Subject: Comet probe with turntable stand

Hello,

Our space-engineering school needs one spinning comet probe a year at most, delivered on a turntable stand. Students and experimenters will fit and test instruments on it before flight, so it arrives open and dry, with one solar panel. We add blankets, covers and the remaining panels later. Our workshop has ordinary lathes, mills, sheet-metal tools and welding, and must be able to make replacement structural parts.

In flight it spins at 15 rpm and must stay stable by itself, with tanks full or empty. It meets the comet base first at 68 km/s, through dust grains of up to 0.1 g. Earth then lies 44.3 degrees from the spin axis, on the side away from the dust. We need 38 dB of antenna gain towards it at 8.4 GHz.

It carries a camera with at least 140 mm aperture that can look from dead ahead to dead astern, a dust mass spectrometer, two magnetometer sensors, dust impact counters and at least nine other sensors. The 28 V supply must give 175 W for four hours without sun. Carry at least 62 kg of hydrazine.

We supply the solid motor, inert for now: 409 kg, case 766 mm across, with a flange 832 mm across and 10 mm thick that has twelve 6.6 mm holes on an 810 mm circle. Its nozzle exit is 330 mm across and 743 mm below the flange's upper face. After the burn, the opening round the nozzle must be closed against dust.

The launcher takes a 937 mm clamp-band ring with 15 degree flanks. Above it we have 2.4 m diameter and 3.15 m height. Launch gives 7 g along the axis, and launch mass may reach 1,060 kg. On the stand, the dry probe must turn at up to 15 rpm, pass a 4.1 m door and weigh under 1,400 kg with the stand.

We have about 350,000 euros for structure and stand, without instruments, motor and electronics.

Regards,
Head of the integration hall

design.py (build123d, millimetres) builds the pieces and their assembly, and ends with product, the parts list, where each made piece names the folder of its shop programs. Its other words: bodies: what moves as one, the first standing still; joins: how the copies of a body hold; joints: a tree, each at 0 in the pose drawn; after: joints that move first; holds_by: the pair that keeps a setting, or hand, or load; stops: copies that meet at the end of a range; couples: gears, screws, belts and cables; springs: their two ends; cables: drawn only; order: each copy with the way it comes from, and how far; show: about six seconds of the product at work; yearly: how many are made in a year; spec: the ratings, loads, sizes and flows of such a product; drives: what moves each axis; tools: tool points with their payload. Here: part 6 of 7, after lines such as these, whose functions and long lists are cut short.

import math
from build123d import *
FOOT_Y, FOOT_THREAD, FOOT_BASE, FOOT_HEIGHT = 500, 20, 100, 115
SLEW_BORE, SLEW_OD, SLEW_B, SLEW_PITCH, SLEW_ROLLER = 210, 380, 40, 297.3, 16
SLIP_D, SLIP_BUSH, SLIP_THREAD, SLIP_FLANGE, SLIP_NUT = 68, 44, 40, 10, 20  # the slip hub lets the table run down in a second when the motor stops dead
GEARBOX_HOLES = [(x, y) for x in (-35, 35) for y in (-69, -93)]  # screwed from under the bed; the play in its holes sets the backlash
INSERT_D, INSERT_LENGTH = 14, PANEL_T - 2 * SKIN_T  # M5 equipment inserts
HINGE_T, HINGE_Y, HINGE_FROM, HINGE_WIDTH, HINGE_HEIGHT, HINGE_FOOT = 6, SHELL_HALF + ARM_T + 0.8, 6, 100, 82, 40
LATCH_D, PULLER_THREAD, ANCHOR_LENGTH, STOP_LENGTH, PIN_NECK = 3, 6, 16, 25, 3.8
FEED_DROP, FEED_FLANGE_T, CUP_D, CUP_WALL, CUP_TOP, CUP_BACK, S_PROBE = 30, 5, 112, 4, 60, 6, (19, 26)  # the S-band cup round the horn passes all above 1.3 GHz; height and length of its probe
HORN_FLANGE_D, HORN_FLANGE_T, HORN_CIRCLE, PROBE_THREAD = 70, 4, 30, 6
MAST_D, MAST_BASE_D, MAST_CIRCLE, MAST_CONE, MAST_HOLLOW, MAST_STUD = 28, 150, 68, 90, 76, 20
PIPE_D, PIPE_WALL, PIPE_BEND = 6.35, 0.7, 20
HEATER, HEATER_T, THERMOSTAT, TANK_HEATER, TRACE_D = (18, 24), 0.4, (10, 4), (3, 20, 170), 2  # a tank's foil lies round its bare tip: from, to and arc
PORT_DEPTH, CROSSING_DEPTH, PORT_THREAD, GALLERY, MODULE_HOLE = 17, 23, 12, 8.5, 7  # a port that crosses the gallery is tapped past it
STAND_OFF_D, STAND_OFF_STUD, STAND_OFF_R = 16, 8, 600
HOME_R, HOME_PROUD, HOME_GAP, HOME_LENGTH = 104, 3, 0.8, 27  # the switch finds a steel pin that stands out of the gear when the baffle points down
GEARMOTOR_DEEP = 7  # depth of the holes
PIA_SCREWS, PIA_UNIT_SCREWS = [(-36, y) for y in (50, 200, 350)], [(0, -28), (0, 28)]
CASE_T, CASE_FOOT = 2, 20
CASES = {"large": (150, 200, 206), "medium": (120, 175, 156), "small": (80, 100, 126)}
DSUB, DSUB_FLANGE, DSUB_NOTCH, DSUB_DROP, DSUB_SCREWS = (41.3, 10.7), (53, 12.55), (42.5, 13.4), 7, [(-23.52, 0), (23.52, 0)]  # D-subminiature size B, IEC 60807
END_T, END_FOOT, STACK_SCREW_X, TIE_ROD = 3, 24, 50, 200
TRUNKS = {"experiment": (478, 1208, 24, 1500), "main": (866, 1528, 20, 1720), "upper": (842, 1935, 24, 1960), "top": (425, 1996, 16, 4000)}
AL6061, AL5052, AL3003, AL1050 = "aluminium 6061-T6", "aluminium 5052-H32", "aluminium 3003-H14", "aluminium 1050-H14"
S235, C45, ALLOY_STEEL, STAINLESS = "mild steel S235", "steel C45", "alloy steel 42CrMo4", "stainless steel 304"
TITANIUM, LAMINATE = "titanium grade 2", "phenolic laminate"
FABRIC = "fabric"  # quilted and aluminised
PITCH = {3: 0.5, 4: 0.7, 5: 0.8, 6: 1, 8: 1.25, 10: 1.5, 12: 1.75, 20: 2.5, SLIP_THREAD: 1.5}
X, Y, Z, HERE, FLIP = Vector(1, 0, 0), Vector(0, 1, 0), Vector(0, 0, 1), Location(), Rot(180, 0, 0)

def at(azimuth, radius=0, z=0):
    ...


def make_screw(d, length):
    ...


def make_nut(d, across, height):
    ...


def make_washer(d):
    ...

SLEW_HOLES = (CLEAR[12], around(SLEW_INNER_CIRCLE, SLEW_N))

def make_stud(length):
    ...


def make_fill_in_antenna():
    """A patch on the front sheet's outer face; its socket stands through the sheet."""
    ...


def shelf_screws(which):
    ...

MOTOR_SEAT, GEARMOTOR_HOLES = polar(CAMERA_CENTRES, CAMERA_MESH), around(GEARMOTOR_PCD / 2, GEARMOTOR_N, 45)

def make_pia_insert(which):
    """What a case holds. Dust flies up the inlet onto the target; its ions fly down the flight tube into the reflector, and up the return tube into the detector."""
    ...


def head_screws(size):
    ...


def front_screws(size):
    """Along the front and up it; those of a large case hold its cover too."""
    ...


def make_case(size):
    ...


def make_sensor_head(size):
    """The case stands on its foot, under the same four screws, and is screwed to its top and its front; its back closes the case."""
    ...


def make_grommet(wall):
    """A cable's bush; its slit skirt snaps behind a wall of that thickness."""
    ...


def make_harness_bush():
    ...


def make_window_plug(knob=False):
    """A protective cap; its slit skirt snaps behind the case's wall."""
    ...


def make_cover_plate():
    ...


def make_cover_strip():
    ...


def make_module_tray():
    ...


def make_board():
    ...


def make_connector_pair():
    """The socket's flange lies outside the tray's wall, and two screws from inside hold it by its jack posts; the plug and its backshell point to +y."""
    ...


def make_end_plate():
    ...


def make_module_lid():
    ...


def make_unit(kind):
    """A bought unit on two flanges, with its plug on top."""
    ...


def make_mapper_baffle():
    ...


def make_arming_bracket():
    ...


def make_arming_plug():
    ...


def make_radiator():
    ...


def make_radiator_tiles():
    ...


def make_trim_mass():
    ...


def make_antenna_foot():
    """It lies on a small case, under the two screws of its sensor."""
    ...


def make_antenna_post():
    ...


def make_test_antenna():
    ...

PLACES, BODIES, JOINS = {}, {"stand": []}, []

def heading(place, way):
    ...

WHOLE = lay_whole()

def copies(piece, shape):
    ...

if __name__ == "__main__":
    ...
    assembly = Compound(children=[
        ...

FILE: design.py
        *copies("Ion detector", make_pia_insert("detector")),  # Ion detector
        *copies("Impact target", make_pia_insert("chamber")),  # Impact target
        *copies("Plasma analyser case", make_case("medium")),  # Plasma analyser case
        *copies("Ion spectrometer case", make_case("medium")),  # Ion spectrometer case
        *copies("Large case", make_case("large")),  # Large case
        *copies("Grey case", make_case("small")),  # Grey case
        *copies("White case", make_case("small")),  # White case
        *copies("Brown case", make_case("small")),  # Brown case
        *copies("Large sensor", make_sensor_head("large")),  # Large sensor
        *copies("Medium sensor", make_sensor_head("medium")),  # Medium sensor
        *copies("Small sensor", make_sensor_head("small")),  # Small sensor
        *copies("Red plug", make_window_plug(knob=True)),  # Red plug
        *copies("Purple plug", make_window_plug()),  # Purple plug
        *copies("Grommet 2", make_grommet(2)),  # Grommet 2
        *copies("Grommet 4", make_grommet(4)),  # Grommet 4
        *copies("Grommet 6", make_grommet(6)),  # Grommet 6
        *copies("Harness bush", make_harness_bush()),  # Harness bush
        *copies("Red cover", make_cover_plate()),  # Red cover
        *copies("Cover strip", make_cover_strip()),  # Cover strip
        *copies("White cover", make_cover_plate()),  # White cover
        *copies("Module tray", make_module_tray()),  # Module tray
        *copies("Drive board", make_board()),  # Drive board
        *copies("Switch board", make_board()),  # Switch board
        *copies("Firing board", make_board()),  # Firing board
        *copies("Data board", make_board()),  # Data board
        *copies("Impact board", make_board()),  # Impact board
        *copies("Connector pair", make_connector_pair()),  # Connector pair
        *copies("End plate", make_end_plate()),  # End plate
        *copies("Module lid", make_module_lid()),  # Module lid
        *copies("Trim mass", make_trim_mass()),  # Trim mass
        *copies("Tie rod", make_stud(TIE_ROD)),  # Tie rod
        *copies("Nut M10", make_nut(10, 16, 8.4)),  # Nut M10
        *copies("Nut M5", make_nut(5, 8, 4.7)),  # Nut M5
        *copies("Washer M4", make_washer(4)),  # Washer M4
        *copies("Washer M5", make_washer(5)),  # Washer M5
        *copies("Washer M10", make_washer(10)),  # Washer M10
        *copies("Washer M12", make_washer(12)),  # Washer M12
        *copies("Battery", make_unit("battery")),  # Battery
        *copies("Tube amplifier", make_unit("amplifier")),  # Tube amplifier
        *copies("Transponder", make_unit("transponder")),  # Transponder
        *copies("Command decoder", make_unit("decoder")),  # Command decoder
        *copies("Coaxial switch", make_unit("switch")),  # Coaxial switch
        *copies("X-band switch", make_unit("switch")),  # X-band switch
        *copies("Bus regulator", make_unit("decoder")),  # Bus regulator
        *copies("Safe and arm device", make_unit("igniter")),  # Safe and arm device
        *copies("Star mapper", make_unit("mapper")),  # Star mapper
        *copies("Mapper baffle", make_mapper_baffle()),  # Mapper baffle
        *copies("Sun sensor", make_unit("sun")),  # Sun sensor
        *copies("Arming bracket", make_arming_bracket()),  # Arming bracket
        *copies("Arming plug", make_arming_plug()),  # Arming plug
        *copies("Radiator", make_radiator()),  # Radiator
        *copies("Radiator tiles", make_radiator_tiles()),  # Radiator tiles
        *copies("Antenna foot", make_antenna_foot()),  # Antenna foot
        *copies("Antenna post", make_antenna_post()),  # Antenna post
        *copies("Test antenna", make_test_antenna()),  # Test antenna
        *copies("Fill-in antenna", make_fill_in_antenna()),  # Fill-in antenna
        *copies("Screw M3x6", make_screw(3, 6)),  # Screw M3x6
        *copies("Screw M3x8", make_screw(3, 8)),  # Screw M3x8
        *copies("Screw M3x10", make_screw(3, 10)),  # Screw M3x10
        *copies("Screw M3x12", make_screw(3, 12)),  # Screw M3x12
        *copies("Screw M3x14", make_screw(3, 14)),  # Screw M3x14
        *copies("Screw M3x25", make_screw(3, 25)),  # Screw M3x25
        *copies("Screw M4x8", make_screw(4, 8)),  # Screw M4x8
        *copies("Screw M4x10", make_screw(4, 10)),  # Screw M4x10
        *copies("Screw M4x12", make_screw(4, 12)),  # Screw M4x12
        *copies("Screw M4x14", make_screw(4, 14)),  # Screw M4x14
        *copies("Screw M4x16", make_screw(4, 16)),  # Screw M4x16
        *copies("Screw M5x8", make_screw(5, 8)),  # Screw M5x8
        *copies("Screw M5x10", make_screw(5, 10)),  # Screw M5x10
        *copies("Screw M5x12", make_screw(5, 12)),  # Screw M5x12
        *copies("Screw M5x16", make_screw(5, 16)),  # Screw M5x16
        *copies("Screw M5x20", make_screw(5, 20)),  # Screw M5x20
        *copies("Screw M5x25", make_screw(5, 25)),  # Screw M5x25
        *copies("Screw M5x30", make_screw(5, 30)),  # Screw M5x30
        *copies("Screw M5x45", make_screw(5, 45)),  # Screw M5x45
        *copies("Screw M5x50", make_screw(5, 50)),  # Screw M5x50
        *copies("Screw M5x60", make_screw(5, 60)),  # Screw M5x60
        *copies("Screw M5x90", make_screw(5, 90)),  # Screw M5x90
        *copies("Screw M6x8", make_screw(6, 8)),  # Screw M6x8
        *copies("Screw M6x12", make_screw(6, 12)),  # Screw M6x12
        *copies("Screw M6x16", make_screw(6, 16)),  # Screw M6x16
        *copies("Screw M6x20", make_screw(6, 20)),  # Screw M6x20
        *copies("Screw M10x20", make_screw(10, 20)),  # Screw M10x20
        *copies("Screw M10x35", make_screw(10, 35)),  # Screw M10x35
        *copies("Screw M10x55", make_screw(10, 55)),  # Screw M10x55
        *copies("Screw M12x30", make_screw(12, 30)),  # Screw M12x30
        *copies("Screw M12x40", make_screw(12, 40)),  # Screw M12x40
        *copies("Screw M12x65", make_screw(12, 65)),  # Screw M12x65
    ])


ORANGE, RUST, WHITE, CREAM, STRAW, BROWN = "#e2622c paint", "#c46a34 paint", "#e6eee8 paint", "#eef0cf paint", "#e6d88e paint", "#7c6448 paint"
BLACK, DARK, GREY, RED, GOLD, SILVER = "#1e1c24 paint", "#4a414e paint", "#8e929e paint", "#cc2c38 paint", "gold", "#d5dde3 polished steel"


def made(folder, material, finish, **more):
    return {"folder": folder, "material": material, "finish": finish, **more}


def unit(name, material, finish, grams, tapped=None):
    return {"bought": name, "material": material, "finish": finish, "grams": grams} | ({"threads": tapped} if tapped else {})


def threads(d, places, start, end, male=False):
    return [{"male": male, "d": d, "pitch": PITCH[d], "from": [*p, start], "to": [*p, end]} for p in places]


def sensor_threads(size):
    x, top = CASES[size][0] / 2 - CASE_T, CASES[size][2] - CASE_T
    return threads(4, head_screws(size), top, top - 12) + [{"male": False, "d": 4, "pitch": PITCH[4], "from": [x, *p], "to": [x - 12, *p]} for p in front_screws(size)]


PIECES = {
    "Side beam": made("side_beam", S235, RUST),
    "Cross beam": made("cross_beam", S235, RUST),
    "Beam cap": made("beam_cap", S235, RUST),
    "Stub leg": made("stub_leg", S235, RUST),
    "Foot pad": made("foot_pad", S235, RUST),
    "Bed": made("bed", S235, RUST),
    "Foot nut": {"bought": "ISO4032 M20", "finish": "blackened steel"},
    "Screw foot": unit("machine foot M20 x 77, base 100, 2500 kg", "steel", "blackened steel", 1100, threads(FOOT_THREAD, [(0, 0)], 50, FOOT_HEIGHT, True)),
    "Slewing outer ring": unit("bolted crossed roller bearing 210 x 380 x 40, static 281 kN", "bearing steel", "ground steel", 11895),
    "Slewing inner ring": unit("bolted crossed roller bearing 210 x 380 x 40, static 281 kN", "bearing steel", "ground steel", 9405, threads(12, SLEW_HOLES[1], SLEW_B, 0)),
    "Gear spacer": made("gear_spacer", S235, "steel"),
    "Spin gear": made("spin_gear", C45, "steel"),
    "Spin pinion": made("spin_pinion", ALLOY_STEEL, "steel"),
    "Slip hub": unit("friction slip hub 68, bore 25 with keyway, set to 80 N m", "steel, bronze and friction lining", "blackened steel", 450, threads(SLIP_THREAD, [(0, 0)], -SLIP_NUT - 1, 1, True)),
    "Slip hub nut": unit("friction slip hub 68, bore 25 with keyway, set to 80 N m", "steel and friction lining", "blackened steel", 250, threads(SLIP_THREAD, [(0, 0)], -SLIP_NUT, 0)),
    "Worm gearbox": unit("worm gear motor with disc armature and tacho, 48 V 500 W, 1:40, 75 rpm, 40 N m", "cast iron", BLACK, 16000, threads(10, GEARBOX_HOLES, 0, 22)),
    "Turntable motor": unit("worm gear motor with disc armature and tacho, 48 V 500 W, 1:40, 75 rpm, 40 N m", "aluminium and copper", ORANGE, 8500),
    "Gearbox shaft": unit("worm gear motor with disc armature and tacho, 48 V 500 W, 1:40, 75 rpm, 40 N m", "steel C45", "steel", 550, threads(10, [(0, 0)], -SLIP_NUT, 22 - SLIP_NUT)),
    "Drive hood": made("drive_hood", S235, ORANGE),
    "Port cap": made("port_cap", AL6061, "aluminium"),
    "Eye lug": made("eye_lug", S235, ORANGE),
    "Eye bolt": unit("eye bolt DIN580 M10, 230 kg", "forged steel C15E", "blackened steel", 110, threads(10, [(0, 0)], 0, -17, True)),
    "Terminal strip": unit("terminal strip, 8 ways, 24 A", "PA6 and brass", "grey plastic", 120),
    "Index switch": unit("photoelectric retroreflective switch 18 mm, range 300, 10 to 55 V, in its clamp block", "nickel-plated brass and PBT", "nickel", 160),
    "Index mark": unit("self-adhesive retroreflective tape 30 x 20", "acrylic", "white plastic", 0.2),
    "Junction box": made("junction_box", S235, ORANGE),
    "Spindle foot": made("spindle_foot", S235, DARK),
    "Spindle": made("spindle", S235, DARK),
    "Table": made("table", S235, DARK),
    "Drum foot": made("drum_foot", S235, WHITE),
    "Drum": made("drum", S235, WHITE),
    "Drum rim": made("drum_rim", S235, WHITE),
    "Port doubler": made("port_doubler", S235, WHITE),
    "Port collar": made("port_collar", S235, WHITE),
    "Clamp band": unit("half of a launcher V-band clamp 937 mm, 15 degree flanks", "aluminium and steel", GREY, 1200),
    "Launcher ring": made("launcher_ring", AL6061, DARK),
    "Base tube": made("base_tube", AL5052, DARK),
    "Lower tube": made("lower_tube", AL5052, DARK),
    "Upper tube": made("upper_tube", AL5052, DARK),
    "Top tube": made("top_tube", AL5052, DARK),
    "Brace": made("brace", AL5052, DARK),
    "Experiment ring": made("experiment_ring", AL6061, DARK),
    "Top ring": made("top_ring", AL6061, DARK),
    "Motor ring": made("motor_ring", AL6061, DARK),
    "Top flange": made("top_flange", AL6061, DARK),
    "Experiment skin": made("experiment_skin", AL6061, BLACK),
    "Experiment core": unit("aluminium honeycomb core, 3.2 mm cell, 72 kg/m3, 33.4 thick, cut to outline", "aluminium honeycomb", "aluminium", 4300),
    "Experiment band": made("experiment_band", AL5052, "aluminium"),
    "Main skin": made("main_skin", AL6061, BLACK),
    "Main core": unit("aluminium honeycomb core, 3.2 mm cell, 72 kg/m3, 33.4 thick, cut to outline", "aluminium honeycomb", "aluminium", 4600),
    "Main band": made("main_band", AL5052, "aluminium"),
    "Top skin": made("top_skin", AL6061, BLACK),
    "Top core": unit("aluminium honeycomb core, 3.2 mm cell, 72 kg/m3, 33.4 thick, cut to outline", "aluminium honeycomb", "aluminium", 4300),
    "Top band": made("top_band", AL5052, DARK),
    "Insert": unit("potted insert M5 for a honeycomb panel, 14 x 33.4", "aluminium", "aluminium", 12, threads(5, [(0, 0)], INSERT_LENGTH, 0)),
    "Through insert": unit("potted insert with a plain bore 5.5 for a honeycomb panel, 14 x 33.4", "aluminium", "aluminium", 12),
    "Upright strut": made("upright_strut", AL6061, "aluminium"),
    "Diagonal strut": made("diagonal_strut", AL6061, "aluminium"),
    "Lower diagonal strut": made("lower_diagonal_strut", AL6061, BLACK),
    "Strut foot": made("strut_foot", AL6061, "aluminium"),
    "Strut shim": made("strut_shim", AL6061, "aluminium"),
    "Front sheet": made("front_sheet", AL6061, WHITE),
    "Front collar": made("front_collar", AL6061, WHITE),
    "Impact sensor": unit("piezoelectric dust impact sensor, 200 kHz, 1 nF", "aluminium and ceramic", GOLD, 25),
    "Step wall": made("step_wall", AL5052, DARK),
    "Step sheet": made("step_sheet", AL6061, WHITE),
    "Step gusset": made("step_gusset", AL5052, DARK),
    "Shield hoop": made("shield_hoop", AL6061, "aluminium"),
    "Post": made("post", AL6061, "aluminium"),
    "Post block": made("post_block", AL6061, "aluminium"),
    "Cover post": made("cover_post", AL6061, "#3f78b8 paint"),
    "Short post": made("short_post", AL6061, WHITE),
    "Post stud": {"bought": "ROD M5x50"},
    "Post spacer": made("post_spacer", AL6061, "aluminium"),
    "Rear sheet": made("rear_sheet", LAMINATE, WHITE),
    "Rear collar": made("rear_collar", LAMINATE, WHITE),
    "Shield pocket": made("shield_pocket", AL5052, WHITE),
    "Motor case": unit("solid rocket motor MAGE 1S, 1.4 km/s, with inert filling", "wound aramid and filling", "#b08a4a paint", 398000),
    "Motor nozzle": unit("solid rocket motor MAGE 1S, 1.4 km/s, with inert filling", "carbon", BLACK, 11000),
    "Inner shield": made("inner_shield", AL6061, WHITE),
    "Seam strip": made("seam_strip", AL6061, WHITE),
    "Nozzle shell": made("nozzle_shell", AL1050, "aluminium"),
    "Lap strip": made("lap_strip", AL1050, "aluminium"),
    "Shell arm": made("shell_arm", AL6061, "aluminium"),
    "Latch bracket": made("latch_bracket", AL5052, "aluminium"),
    "Hinge bracket": made("hinge_bracket", AL5052, "aluminium"),
    "Hinge pin": {"bought": "half-length grooved pin ISO8745 6x12", "material": "stainless steel", "finish": "stainless steel"},
    "Dowel": {"bought": "half-length grooved pin ISO8745 6x12", "material": "stainless steel", "finish": "stainless steel"},
    "Drive pin": {"bought": "half-length grooved pin ISO8745 6x16", "material": "stainless steel", "finish": "stainless steel"},
    "Anchor pin": {"bought": "grooved pin with neck DIN1469 6x16", "material": "stainless steel", "finish": "stainless steel"},
    "Stop pin": {"bought": "grooved pin with neck DIN1469 6x25", "material": "stainless steel", "finish": "stainless steel"},
    "Clinch nut M4": {"bought": "CLINCH M4"},
    "Clinch nut M5": {"bought": "CLINCH M5"},
    "Pin puller": unit("pyrotechnic pin puller, 28 V, 100 N, stroke 5", "stainless steel", "stainless steel", 70, threads(PULLER_THREAD, [(0, 0)], 0, -HINGE_T, True)),
    "Puller pin": unit("pyrotechnic pin puller, 28 V, 100 N, stroke 5", "stainless steel", "stainless steel", 6),
    "Closure spring": made("closure_spring", STAINLESS, "stainless steel"),
    "Despin support": made("despin_support", AL5052, DARK),
    "Cover tab": made("cover_tab", AL5052, GOLD),
    "Despin housing": made("despin_housing", AL6061, GOLD),
    "Despin cap": made("despin_cap", AL6061, GOLD),
    "Despin shaft": made("despin_shaft", TITANIUM, "titanium"),
    "Despin hub": made("despin_hub", AL6061, GOLD),
    "Thrust washer": made("thrust_washer", STAINLESS, "stainless steel"),
    "Stop ring": made("stop_ring", STAINLESS, "stainless steel"),
    "Shaft plate": made("shaft_plate", TITANIUM, "titanium"),
    "Despin cover": made("despin_cover", AL6061, GOLD),
    "Preload spring": unit("wave spring 65.6 x 60.8, free height 7, 120 N at 4.1", "stainless spring steel 301", "stainless steel", 6),
    "Despin stator": unit("frameless brushless motor for vacuum, 85 x 13, 28 V, 2 N m/A, 1.4 N m at 0.7 A", "laminated silicon steel", "steel", 164),
    "Despin windings": unit("frameless brushless motor for vacuum, 85 x 13, 28 V, 2 N m/A, 1.4 N m at 0.7 A", "copper, potted", "copper", 168),
    "Despin rotor": unit("frameless brushless motor for vacuum, 85 x 13, 28 V, 2 N m/A, 1.4 N m at 0.7 A", "steel ring with neodymium magnets", "nickel", 120),
    "Encoder stator": unit("absolute inductive ring encoder for vacuum, 100 x 55, 18 bit, SSI, 5 V", "aluminium and glass-epoxy", "aluminium", 95),
    "Encoder rotor": unit("absolute inductive ring encoder for vacuum, 100 x 55, 18 bit, SSI, 5 V", "aluminium and glass-epoxy", "aluminium", 40),
    "Despin bearing outer ring": unit("thin section bearing 50 x 66 x 8, angular, 5 kN", "bearing steel", "ground steel", 29.2),
    "Despin bearing inner ring": unit("thin section bearing 50 x 66 x 8, angular, 5 kN", "bearing steel", "ground steel", 25.4),
    "Despin bearing balls": unit("thin section bearing 50 x 66 x 8, angular, 5 kN", "steel balls in a brass cage", "brass", 7.8),
    "Camera bearing outer ring": unit("thin section bearing 180 x 196 x 8, four-point, 16 kN", "bearing steel", "ground steel", 95),
    "Camera bearing inner ring": unit("thin section bearing 180 x 196 x 8, four-point, 16 kN", "bearing steel", "ground steel", 115),
    "Left reflector": made("left_reflector", AL5052, WHITE),
    "Right reflector": made("right_reflector", AL5052, WHITE),
    "Dish rim": made("dish_rim", AL5052, WHITE),
    "Dish target": made("dish_target", AL5052, GREY),
    "Keel": made("keel", AL5052, WHITE),
    "Long rib": made("long_rib", AL5052, WHITE),
    "Bulkhead": made("bulkhead", AL5052, WHITE),
    "Stay cleat": made("stay_cleat", AL5052, WHITE),
    "Upper cross rib": made("upper_cross_rib", AL5052, WHITE),
    "Upper stay": made("upper_stay", AL6061, WHITE),
    "Lower cross rib": made("lower_cross_rib", AL5052, WHITE),
    "Lower stay": made("lower_stay", AL6061, WHITE),
    "Weight tray": made("weight_tray", AL5052, WHITE),
    "Balance weight": made("balance_weight", STAINLESS, WHITE),
    "Leg side": made("leg_side", AL5052, DARK),
    "Guide leg side": made("guide_leg_side", AL5052, DARK),
    "Leg doubler": made("leg_doubler", AL5052, DARK),
    "Leg back": made("leg_back", AL5052, DARK),
    "Leg belly": made("leg_belly", AL5052, DARK),
    "Leg foot": made("leg_foot", AL6061, DARK),
    "Head plate": made("head_plate", AL6061, DARK),
    "Head cover": made("head_cover", AL5052, WHITE),
    "Feed horn": made("feed_horn", AL6061, GOLD),
    "Feed cup": made("feed_cup", AL6061, GOLD),
    "S-band probe": unit("SMA bulkhead socket M6 with a bare centre pin of 22, 50 ohm", "stainless steel and PTFE", GOLD, 4, threads(PROBE_THREAD, [(0, 0)], 0, -CUP_WALL, True)),
    "X-band probe": unit("SMA bulkhead socket M6 with a bare centre pin of 10, 50 ohm", "stainless steel and PTFE", GOLD, 4, threads(PROBE_THREAD, [(0, 0)], 0, -CUP_WALL, True)),
    "X-band hybrid": unit("90 degree hybrid coupler 7 to 9 GHz, 30 W, four SMA sockets, with its 50 ohm load", "aluminium", GOLD, 30),
    "S-band hybrid": unit("90 degree hybrid coupler 2 to 4 GHz, 30 W, four SMA sockets, with its 50 ohm load", "aluminium", GOLD, 30),
    "Antenna cone": made("antenna_cone", AL6061, DARK),
    "Low gain antenna": unit("S-band quadrifilar helix antenna, 2.0 to 2.3 GHz, 50 ohm, on a stud M12", "glass-epoxy and copper", DARK, 70, threads(12, [(0, 0)], 0, -MAST_STUD, True)),
    "Waveguide": made("waveguide", AL3003, DARK),
    "Guide adapter": unit("end-launch adapter from waveguide WR112 to SMA, weld end", "aluminium", DARK, 25),
    "Guide strap": made("guide_strap", AL5052, "aluminium"),
    "Head shelf": made("head_shelf", AL5052, DARK),
    "Head magnetometer": unit("three-axis fluxgate magnetometer sensor, 0.3 W", "glass-epoxy and copper", "#b9b49a paint", 450, threads(4, shelf_screws("head"), 0, 12)),
    "Knee shelf": made("knee_shelf", AL5052, DARK),
    "Knee magnetometer": unit("two-axis fluxgate magnetometer sensor, 0.3 W", "glass-epoxy and copper", DARK, 200, threads(4, shelf_screws("knee"), 0, 12)),
    "Solar panel": made("solar_panel", AL5052, "#dfe6f0 paint"),
    "Solar string": unit("solar cell blanket, 190 silicon cells, 28 V, 7 W", "silicon and glass", "#1c2748 paint", 220),
    "Short solar string": unit("solar cell blanket, 105 silicon cells, 28 V, 3.5 W", "silicon and glass", "#1c2748 paint", 120),
    "Panel bracket": made("panel_bracket", AL5052, "aluminium"),
    "Tank dome": made("tank_dome", TITANIUM, SILVER),
    "Tank cone": made("tank_cone", TITANIUM, SILVER),
    "Dome wrap": made("dome_wrap", FABRIC, SILVER),
    "Cone wrap": made("cone_wrap", FABRIC, SILVER),
    "Tank outlet": unit("miniature weld elbow for tube 6.35 x 0.7, body 20", "titanium grade 2", "titanium", 35),
    "Tank tee": unit("miniature weld tee for tube 6.35 x 0.7, body 20", "titanium grade 2", "titanium", 36),
    "Pipe tee": unit("miniature weld tee with three ends for tube 6.35 x 0.7, body 20", "titanium grade 2", "titanium", 37),
    "Short connector": unit("weld connector M10 for tube 6.35 x 0.7, 20 long", "titanium grade 2", "titanium", 12, threads(10, [(0, 0)], 0, -PORT_THREAD, True)),
    "Long connector": unit("weld connector M10 for tube 6.35 x 0.7, 95 long", "titanium grade 2", "titanium", 16, threads(10, [(0, 0)], 0, -PORT_THREAD, True)),
    "Short stand-off": unit("saddle stand-off for tube 6.35, short, with a steel stud M5", "PEEK and steel", "#b9a27a plastic", 9, threads(5, [(0, 0)], 0, -STAND_OFF_STUD, True)),
    "Middle stand-off": unit("saddle stand-off for tube 6.35, middle, with a steel stud M5", "PEEK and steel", "#b9a27a plastic", 15, threads(5, [(0, 0)], 0, -STAND_OFF_STUD, True)),
    "Long stand-off": unit("saddle stand-off for tube 6.35, long, with a steel stud M5", "PEEK and steel", "#b9a27a plastic", 25, threads(5, [(0, 0)], 0, -STAND_OFF_STUD, True)),
    "Seal ring M6": unit("bonded seal M6, 6.7 x 11 x 1, EPDM, 400 bar", "stainless steel", "stainless steel", 0.3),
    "Seal lip M6": unit("bonded seal M6, 6.7 x 11 x 1, EPDM, 400 bar", "EPDM rubber", "black rubber", 0.1),
    "Seal ring M10": unit("bonded seal M10, 10.7 x 16 x 1.5, EPDM, 400 bar", "stainless steel", "stainless steel", 0.9),
    "Seal lip M10": unit("bonded seal M10, 10.7 x 16 x 1.5, EPDM, 400 bar", "EPDM rubber", "black rubber", 0.1),
    "Gas valve": unit("helium fill and vent valve, 25 bar, weld end", "titanium grade 2", "titanium", 25),
    "Trunnion": made("trunnion", TITANIUM, "titanium"),
    "Tank cradle": made("tank_cradle", AL5052, DARK),
    "Latch valve": unit("hydrazine latch valve with filter, opening and shutting coils 28 V 20 W, 25 bar, four weld ends for tube 6.35 x 0.7", "titanium grade 2", "titanium", 450),
    "Pressure transducer": unit("flow-through pressure transducer for hydrazine, 25 bar, 28 V 0.5 W, two weld ends", "titanium grade 2", "titanium", 160),
    "Fill and drain valve": unit("hydrazine fill and drain valve with its cap, 25 bar, two weld ends", "titanium grade 2", "titanium", 120),
    "Thruster": unit("hydrazine thruster 2 N with two solenoid valves in series and a catalyst heater, 28 V 5 W each", "nickel alloy", "#a98a5c steel", 160, threads(10, [(0, 0)], 0, -PORT_THREAD, True)),
    "Axial thruster": unit("hydrazine thruster 2 N with canted nozzle, two solenoid valves in series and a catalyst heater, 28 V 5 W each", "nickel alloy", "#a98a5c steel", 160, threads(10, [(0, 0)], 0, -PORT_THREAD, True)),
    "Cluster bracket": made("cluster_bracket", AL5052, STRAW),
    "Radial manifold": made("radial_manifold", TITANIUM, "titanium"),
    "Spin manifold": made("spin_manifold", TITANIUM, "titanium"),
    "Upper manifold": made("upper_manifold", TITANIUM, "titanium"),
    "Isolator": unit("insulating spacer 16 x 5.5 x 8", "glass-epoxy", "#b9a27a plastic", 2.6),
    "Block heater": unit("polyimide foil heater 28 V 3 W with two thermostats in series, on at 10 C and off at 20 C, and a thermistor", "polyimide and steel", "#b8782c plastic", 4),
    "Tank heater": unit("polyimide foil heater 28 V 5 W under aluminium tape, with two thermostats in series, on at 10 C and off at 20 C, and a thermistor", "polyimide and steel", SILVER, 5),
    "Short pipe": made("short_pipe", TITANIUM, "titanium"),
    "Long pipe": made("long_pipe", TITANIUM, "titanium"),
    "Cross pipe": made("cross_pipe", TITANIUM, "titanium"),
    "Radial pipe": made("radial_pipe", TITANIUM, "titanium"),
    "Spin pipe": made("spin_pipe", TITANIUM, "titanium"),
    "Upper pipe": made("upper_pipe", TITANIUM, "titanium"),
    "Thruster hood": made("thruster_hood", AL5052, CREAM),
    "Thruster hood wall": made("thruster_hood_wall", AL5052, CREAM),
    "Left thruster hood": made("left_thruster_hood", AL5052, DARK),
    "Left thruster hood wall": made("thruster_hood_wall", AL5052, DARK),

    "Plume shield": made("plume_shield", TITANIUM, "titanium"),
    "Damper tube": made("damper_tube", AL6061, GOLD),
    "Damper guard": made("damper_guard", AL5052, GOLD),
    "Damper foot": made("damper_foot", AL6061, GOLD),
    "Damper cap": made("damper_cap", AL6061, GOLD),
    "Camera pedestal": made("camera_pedestal", AL6061, "black anodised aluminium"),
    "Pedestal tie": made("pedestal_tie", AL6061, "black anodised aluminium"),
    "Home switch": unit("inductive proximity switch M5 for vacuum, range 1.5, 10 to 30 V", "stainless steel", "stainless steel", 4, threads(5, [(0, 0)], 0, HOME_LENGTH, True)),
    "Home pin": {"bought": "half-length grooved pin ISO8745 6x12, carbon steel", "material": "steel", "finish": "nickel"},
    "Camera stop": {"bought": "half-length grooved pin ISO8745 6x12", "material": "stainless steel", "finish": "stainless steel"},
    "Camera barrel": made("camera_barrel", AL6061, "black anodised aluminium"),
    "Camera gear": made("camera_gear", AL6061, "black anodised aluminium"),
    "Camera pinion": made("camera_pinion", STAINLESS, "stainless steel"),
    "Camera gearbox": unit("dry-lubricated planetary gear motor for vacuum, 36 mm, 24 V, 60 rpm, 3 N m, encoder", "stainless steel", "stainless steel", 181.7, threads(3, GEARMOTOR_HOLES, 0, -GEARMOTOR_DEEP)),
    "Camera motor": unit("dry-lubricated planetary gear motor for vacuum, 36 mm, 24 V, 60 rpm, 3 N m, encoder", "stainless steel and copper", "stainless steel", 227),
    "Camera motor shaft": unit("dry-lubricated planetary gear motor for vacuum, 36 mm, 24 V, 60 rpm, 3 N m, encoder", "stainless steel", "stainless steel", 11),
    "Primary mirror": made("primary_mirror", AL6061, "polished aluminium"),
    "Secondary mirror": made("secondary_mirror", AL6061, "polished aluminium"),
    "Flat mirror": made("flat_mirror", AL6061, "polished aluminium"),
    "Spider": made("spider", AL6061, "black anodised aluminium"),
    "Head collar": made("head_collar", AL6061, WHITE),
    "Camera neck": made("camera_neck", AL5052, WHITE),
    "Camera baffle": made("camera_baffle", AL5052, WHITE),
    "Mirror plate": made("mirror_plate", AL6061, WHITE),
    "Balance horn": made("balance_horn", STAINLESS, WHITE),
    "Sunk screw M4x12": {"bought": "ISO10642 M4x12"},
    "Horn weight": made("horn_weight", STAINLESS, WHITE),
    "Camera detector": unit("cooled CCD camera head with focus drive, 2 W", "aluminium", BLACK, 550),
    "Camera electronics": unit("electronics for a CCD camera head, 28 V 6 W", "aluminium", BLACK, 1950),
    "Spectrometer plate": made("spectrometer_plate", AL5052, DARK),
    "Spectrometer electronics case": made("spectrometer_electronics_case", AL5052, STRAW),
    "Spectrometer detector case": made("spectrometer_detector_case", AL5052, WHITE),
    "Spectrometer chamber case": made("spectrometer_chamber_case", AL5052, STRAW),
    "Spectrometer detector wall": made("spectrometer_detector_wall", AL5052, WHITE),
    "Spectrometer chamber wall": made("spectrometer_chamber_wall", AL5052, STRAW),
    "Flight tube": made("flight_tube", AL6061, "aluminium"),
    "Return tube": made("return_tube", AL6061, "aluminium"),
    "Spectrometer inlet": made("spectrometer_inlet", AL6061, GREY),
    "Spectrometer rib": made("spectrometer_rib", AL5052, GOLD),
    "Tube band": made("tube_band", AL6061, GOLD),
    "Ion reflector": unit("ion reflectron with its 1 kV supply, 28 V 5 W", "stainless steel and ceramic", "stainless steel", 3200, threads(4, PIA_UNIT_SCREWS, 0, 10)),
    "Ion detector": unit("electron multiplier detector, 28 V 3 W", "stainless steel and ceramic", "stainless steel", 1200, threads(4, PIA_UNIT_SCREWS, 0, 10)),
    "Impact target": unit("impact target cassette with drive, 28 V 1 W", "stainless steel and ceramic", "stainless steel", 900, threads(4, PIA_UNIT_SCREWS, 0, 10)),
    "Plasma analyser case": made("medium_case", AL5052, WHITE),
    "Ion spectrometer case": made("medium_case", AL5052, CREAM),
    "Large case": made("large_case", AL5052, BLACK),
    "Grey case": made("small_case", AL5052, GREY),
    "White case": made("small_case", AL5052, WHITE),
    "Brown case": made("small_case", AL5052, BROWN),
    "Large sensor": unit("mass spectrometer sensor with its electronics, 28 V 6 W", "aluminium and ceramic", GOLD, 5200, sensor_threads("large")),
    "Medium sensor": unit("electrostatic analyser with its electronics, 28 V 4 W", "aluminium and ceramic", GOLD, 3000, sensor_threads("medium")),
    "Small sensor": unit("particle or light sensor with its amplifier, 28 V 1 W", "aluminium and ceramic", GOLD, 700, sensor_threads("small")),
    "Red plug": unit("snap-in protective cap with a pull knob for a hole of 70, head 96", "LDPE", "#d02c38 plastic", 55),
    "Purple plug": unit("snap-in protective cap for a hole of 70, head 96", "LDPE", "#a3407a plastic", 50),
    "Grommet 2": unit("snap-in cable grommet for a hole of 12, wall 2", "PA66", "black plastic", 0.4),
    "Grommet 4": unit("snap-in cable grommet for a hole of 12, wall 4", "PA66", "black plastic", 0.4),
    "Grommet 6": unit("snap-in cable grommet for a hole of 12, wall 6", "PA66", "black plastic", 0.4),
    "Harness bush": unit("flanged cable bush 56 x 60 x 36", "PA66", "white plastic", 16),
    "Red cover": made("cover_plate", AL5052, RED),
    "Cover strip": made("cover_strip", AL5052, "aluminium"),
    "White cover": made("cover_plate", AL5052, WHITE),
    "Module tray": made("module_tray", AL6061, BLACK),
    "Drive board": made("drive_board", "FR4", "green"),
    "Switch board": made("switch_board", "FR4", "green"),
    "Firing board": made("firing_board", "FR4", "green"),
    "Data board": made("data_board", "FR4", "green"),
    "Impact board": made("impact_board", "FR4", "green"),
    "Connector pair": unit("D-subminiature socket with jack posts M3, and plug with backshell, 25 contacts, 5 A", "brass and PBT", "gold", 45,
                           [{"male": False, "d": 3, "pitch": PITCH[3], "from": [x, 0, 0], "to": [x, 7, 0]} for x, _ in DSUB_SCREWS]),
    "End plate": made("end_plate", AL5052, BLACK),
    "Module lid": made("module_lid", AL5052, GREY),
    "Trim mass": made("trim_mass", STAINLESS, BLACK),
    "Tie rod": {"bought": "ROD M5x200"},
    "Nut M10": {"bought": "ISO4032 M10"},
    "Nut M5": {"bought": "ISO4032 M5"},
    "Washer M4": {"bought": "ISO7089 M4"},
    "Washer M5": {"bought": "ISO7089 M5"},
    "Washer M10": unit("shaft end washer 10.5 x 32 x 5, hardened", "steel", "zinc steel", 28),
    "Washer M12": {"bought": "ISO7089 M12"},
    "Battery": unit("silver-cadmium battery 16 Ah, 14 cells, with fuse and thermistor", "aluminium", DARK, 8500),
    "Tube amplifier": unit("X-band travelling-wave-tube amplifier 20 W with its supply, 28 V 65 W", "aluminium", BLACK, 5500),
    "Transponder": unit("S/X-band transponder 5 W, 28 V 25 W", "aluminium", BLACK, 4500),
    "Command decoder": unit("telecommand decoder, 28 V 3 W", "aluminium", BROWN, 1800),
    "Coaxial switch": unit("latching coaxial transfer switch, 28 V", "aluminium", "aluminium", 180),
    "X-band switch": unit("latching coaxial transfer switch to 12 GHz, 50 W, 28 V, with a load on its fourth socket", "aluminium", "aluminium", 180),
    "Bus regulator": unit("power control unit with solar shunt, battery converters and current limiters, 28 V 10 A", "aluminium", BLACK, 2200),
    "Safe and arm device": unit("safe and arm device for a solid motor, 28 V", "aluminium", "#c0506a paint", 900),
    "Star mapper": unit("star mapper with baffle, 28 V 2 W", "aluminium", BLACK, 3500),
    "Mapper baffle": made("mapper_baffle", AL6061, RED, inside=BLACK),
    "Sun sensor": unit("slit sun and Earth sensor, 28 V 1 W", "aluminium", BLACK, 600),
    "Arming bracket": made("arming_bracket", AL5052, DARK),
    "Arming plug": unit("arming connector with its safe plug", "aluminium and PBT", RED, 220, threads(4, [(-30, 0), (30, 0)], 0, 12)),
    "Radiator": made("radiator", AL5052, "polished aluminium"),
    "Radiator tiles": unit("optical solar reflector tiles 40 x 40 on tape, emissivity 0.8", "silvered glass", "chrome", 25),
    "Antenna foot": made("antenna_foot", AL6061, DARK),
    "Antenna post": made("antenna_post", AL6061, DARK),
    "Test antenna": unit("S-band microstrip antenna, 50 ohm", "glass-epoxy", BLACK, 300),
    "Fill-in antenna": unit("S-band microstrip patch antenna, circular, 2.0 to 2.3 GHz, 50 ohm, with a rear socket", "PTFE laminate and copper", WHITE, 110),
    **{name: {"bought": name.replace("Screw", "ISO4762")} for name in PLACES if name.startswith("Screw M")},
}


def point(place, *local):
    return [round(v, 2) for v in (place * Pos(*local)).position]


# ---- Harness

CABLES, LOOM, PALE, PINK, COAX = [], "#b4bac4 plastic", "white plastic", "#c8485a plastic", "#a89878 plastic"


def cable(d, finish, *places, body="probe"):
    """Straight runs through these places, with every corner rounded to a radius of seven diameters, or less where its runs are too short."""
    p = [q.position if isinstance(q, Location) else Vector(q) for q in places]
    ways, room = [(b - a).normalized() for a, b in zip(p, p[1:])], [0.48 * (b - a).length for a, b in zip(p, p[1:])]
    room[0], room[-1] = 2 * room[0], 2 * room[-1]
    through = [(p[0], ways[0])]
    for k, (a, b) in enumerate(zip(ways, ways[1:])):
        back = min(7 * d * math.tan(math.radians(a.get_angle(b) / 2)), *room[k:k + 2])
        through += [(p[k + 1] - a * back, a), (p[k + 1] + b * back, b)]
    CABLES.append({"d": d, "finish": finish, "through": [[body, point(Pos(q)), heading(HERE, w)] for q, w in [*through, (p[-1], ways[-1])]]})


def loom(d, finish, radius, z, start, end):
    steps = math.ceil((end - start) / 15)
    marks = [at(start + k * (end - start) / steps, radius, z) for k in range(steps + 1)]
    CABLES.append({"d": d, "finish": finish, "through": [["probe", point(m), heading(m, Y)] for m in marks]})


def branch(d, finish, *places, bay=None):
    """On from the last place, level to the trunk's circle, and then into the trunk of the bay where it starts."""
    last = places[-1].position
    radius, z, *_ = TRUNKS[bay] if bay else next(t for t in TRUNKS.values() if places[0].position.Z < t[3])
    azimuth = math.degrees(math.atan2(last.Y, last.X))
    cable(d, finish, *places, at(azimuth, radius, last.Z), at(azimuth, radius, z))


def trace(place, points, side):
    """A twin heater wire, taped along a pipe: it starts on that side, with its lead, and keeps to the side round the bends."""
    ways, side = [(b - a).normalized() for a, b in zip(points, points[1:])], side.normalized() * ((PIPE_D + TRACE_D) / 2 + 0.1)
    through = [(points[0] + side, ways[0])]
    branch(TRACE_D, PINK, *[place * Pos(points[0] + side * k) for k in (1, 8)])
    for corner, a, b in zip(points[1:], ways, ways[1:]):
        angle, normal = a.get_angle(b), a.cross(b).normalized()
        start = corner - a * PIPE_BEND * math.tan(math.radians(angle / 2))
        centre, axis = start + normal.cross(a) * PIPE_BEND, Axis((0, 0, 0), normal)
        through += [(centre + (start + side - centre).rotate(axis, k * angle / 2), a.rotate(axis, k * angle / 2)) for k in range(3)]
        side = side.rotate(axis, angle)
    CABLES.append({"d": TRACE_D, "finish": SILVER, "through": [["probe", point(place, *q), heading(place, way)] for q, way in [*through, (points[-1] + side, ways[-1])]]})
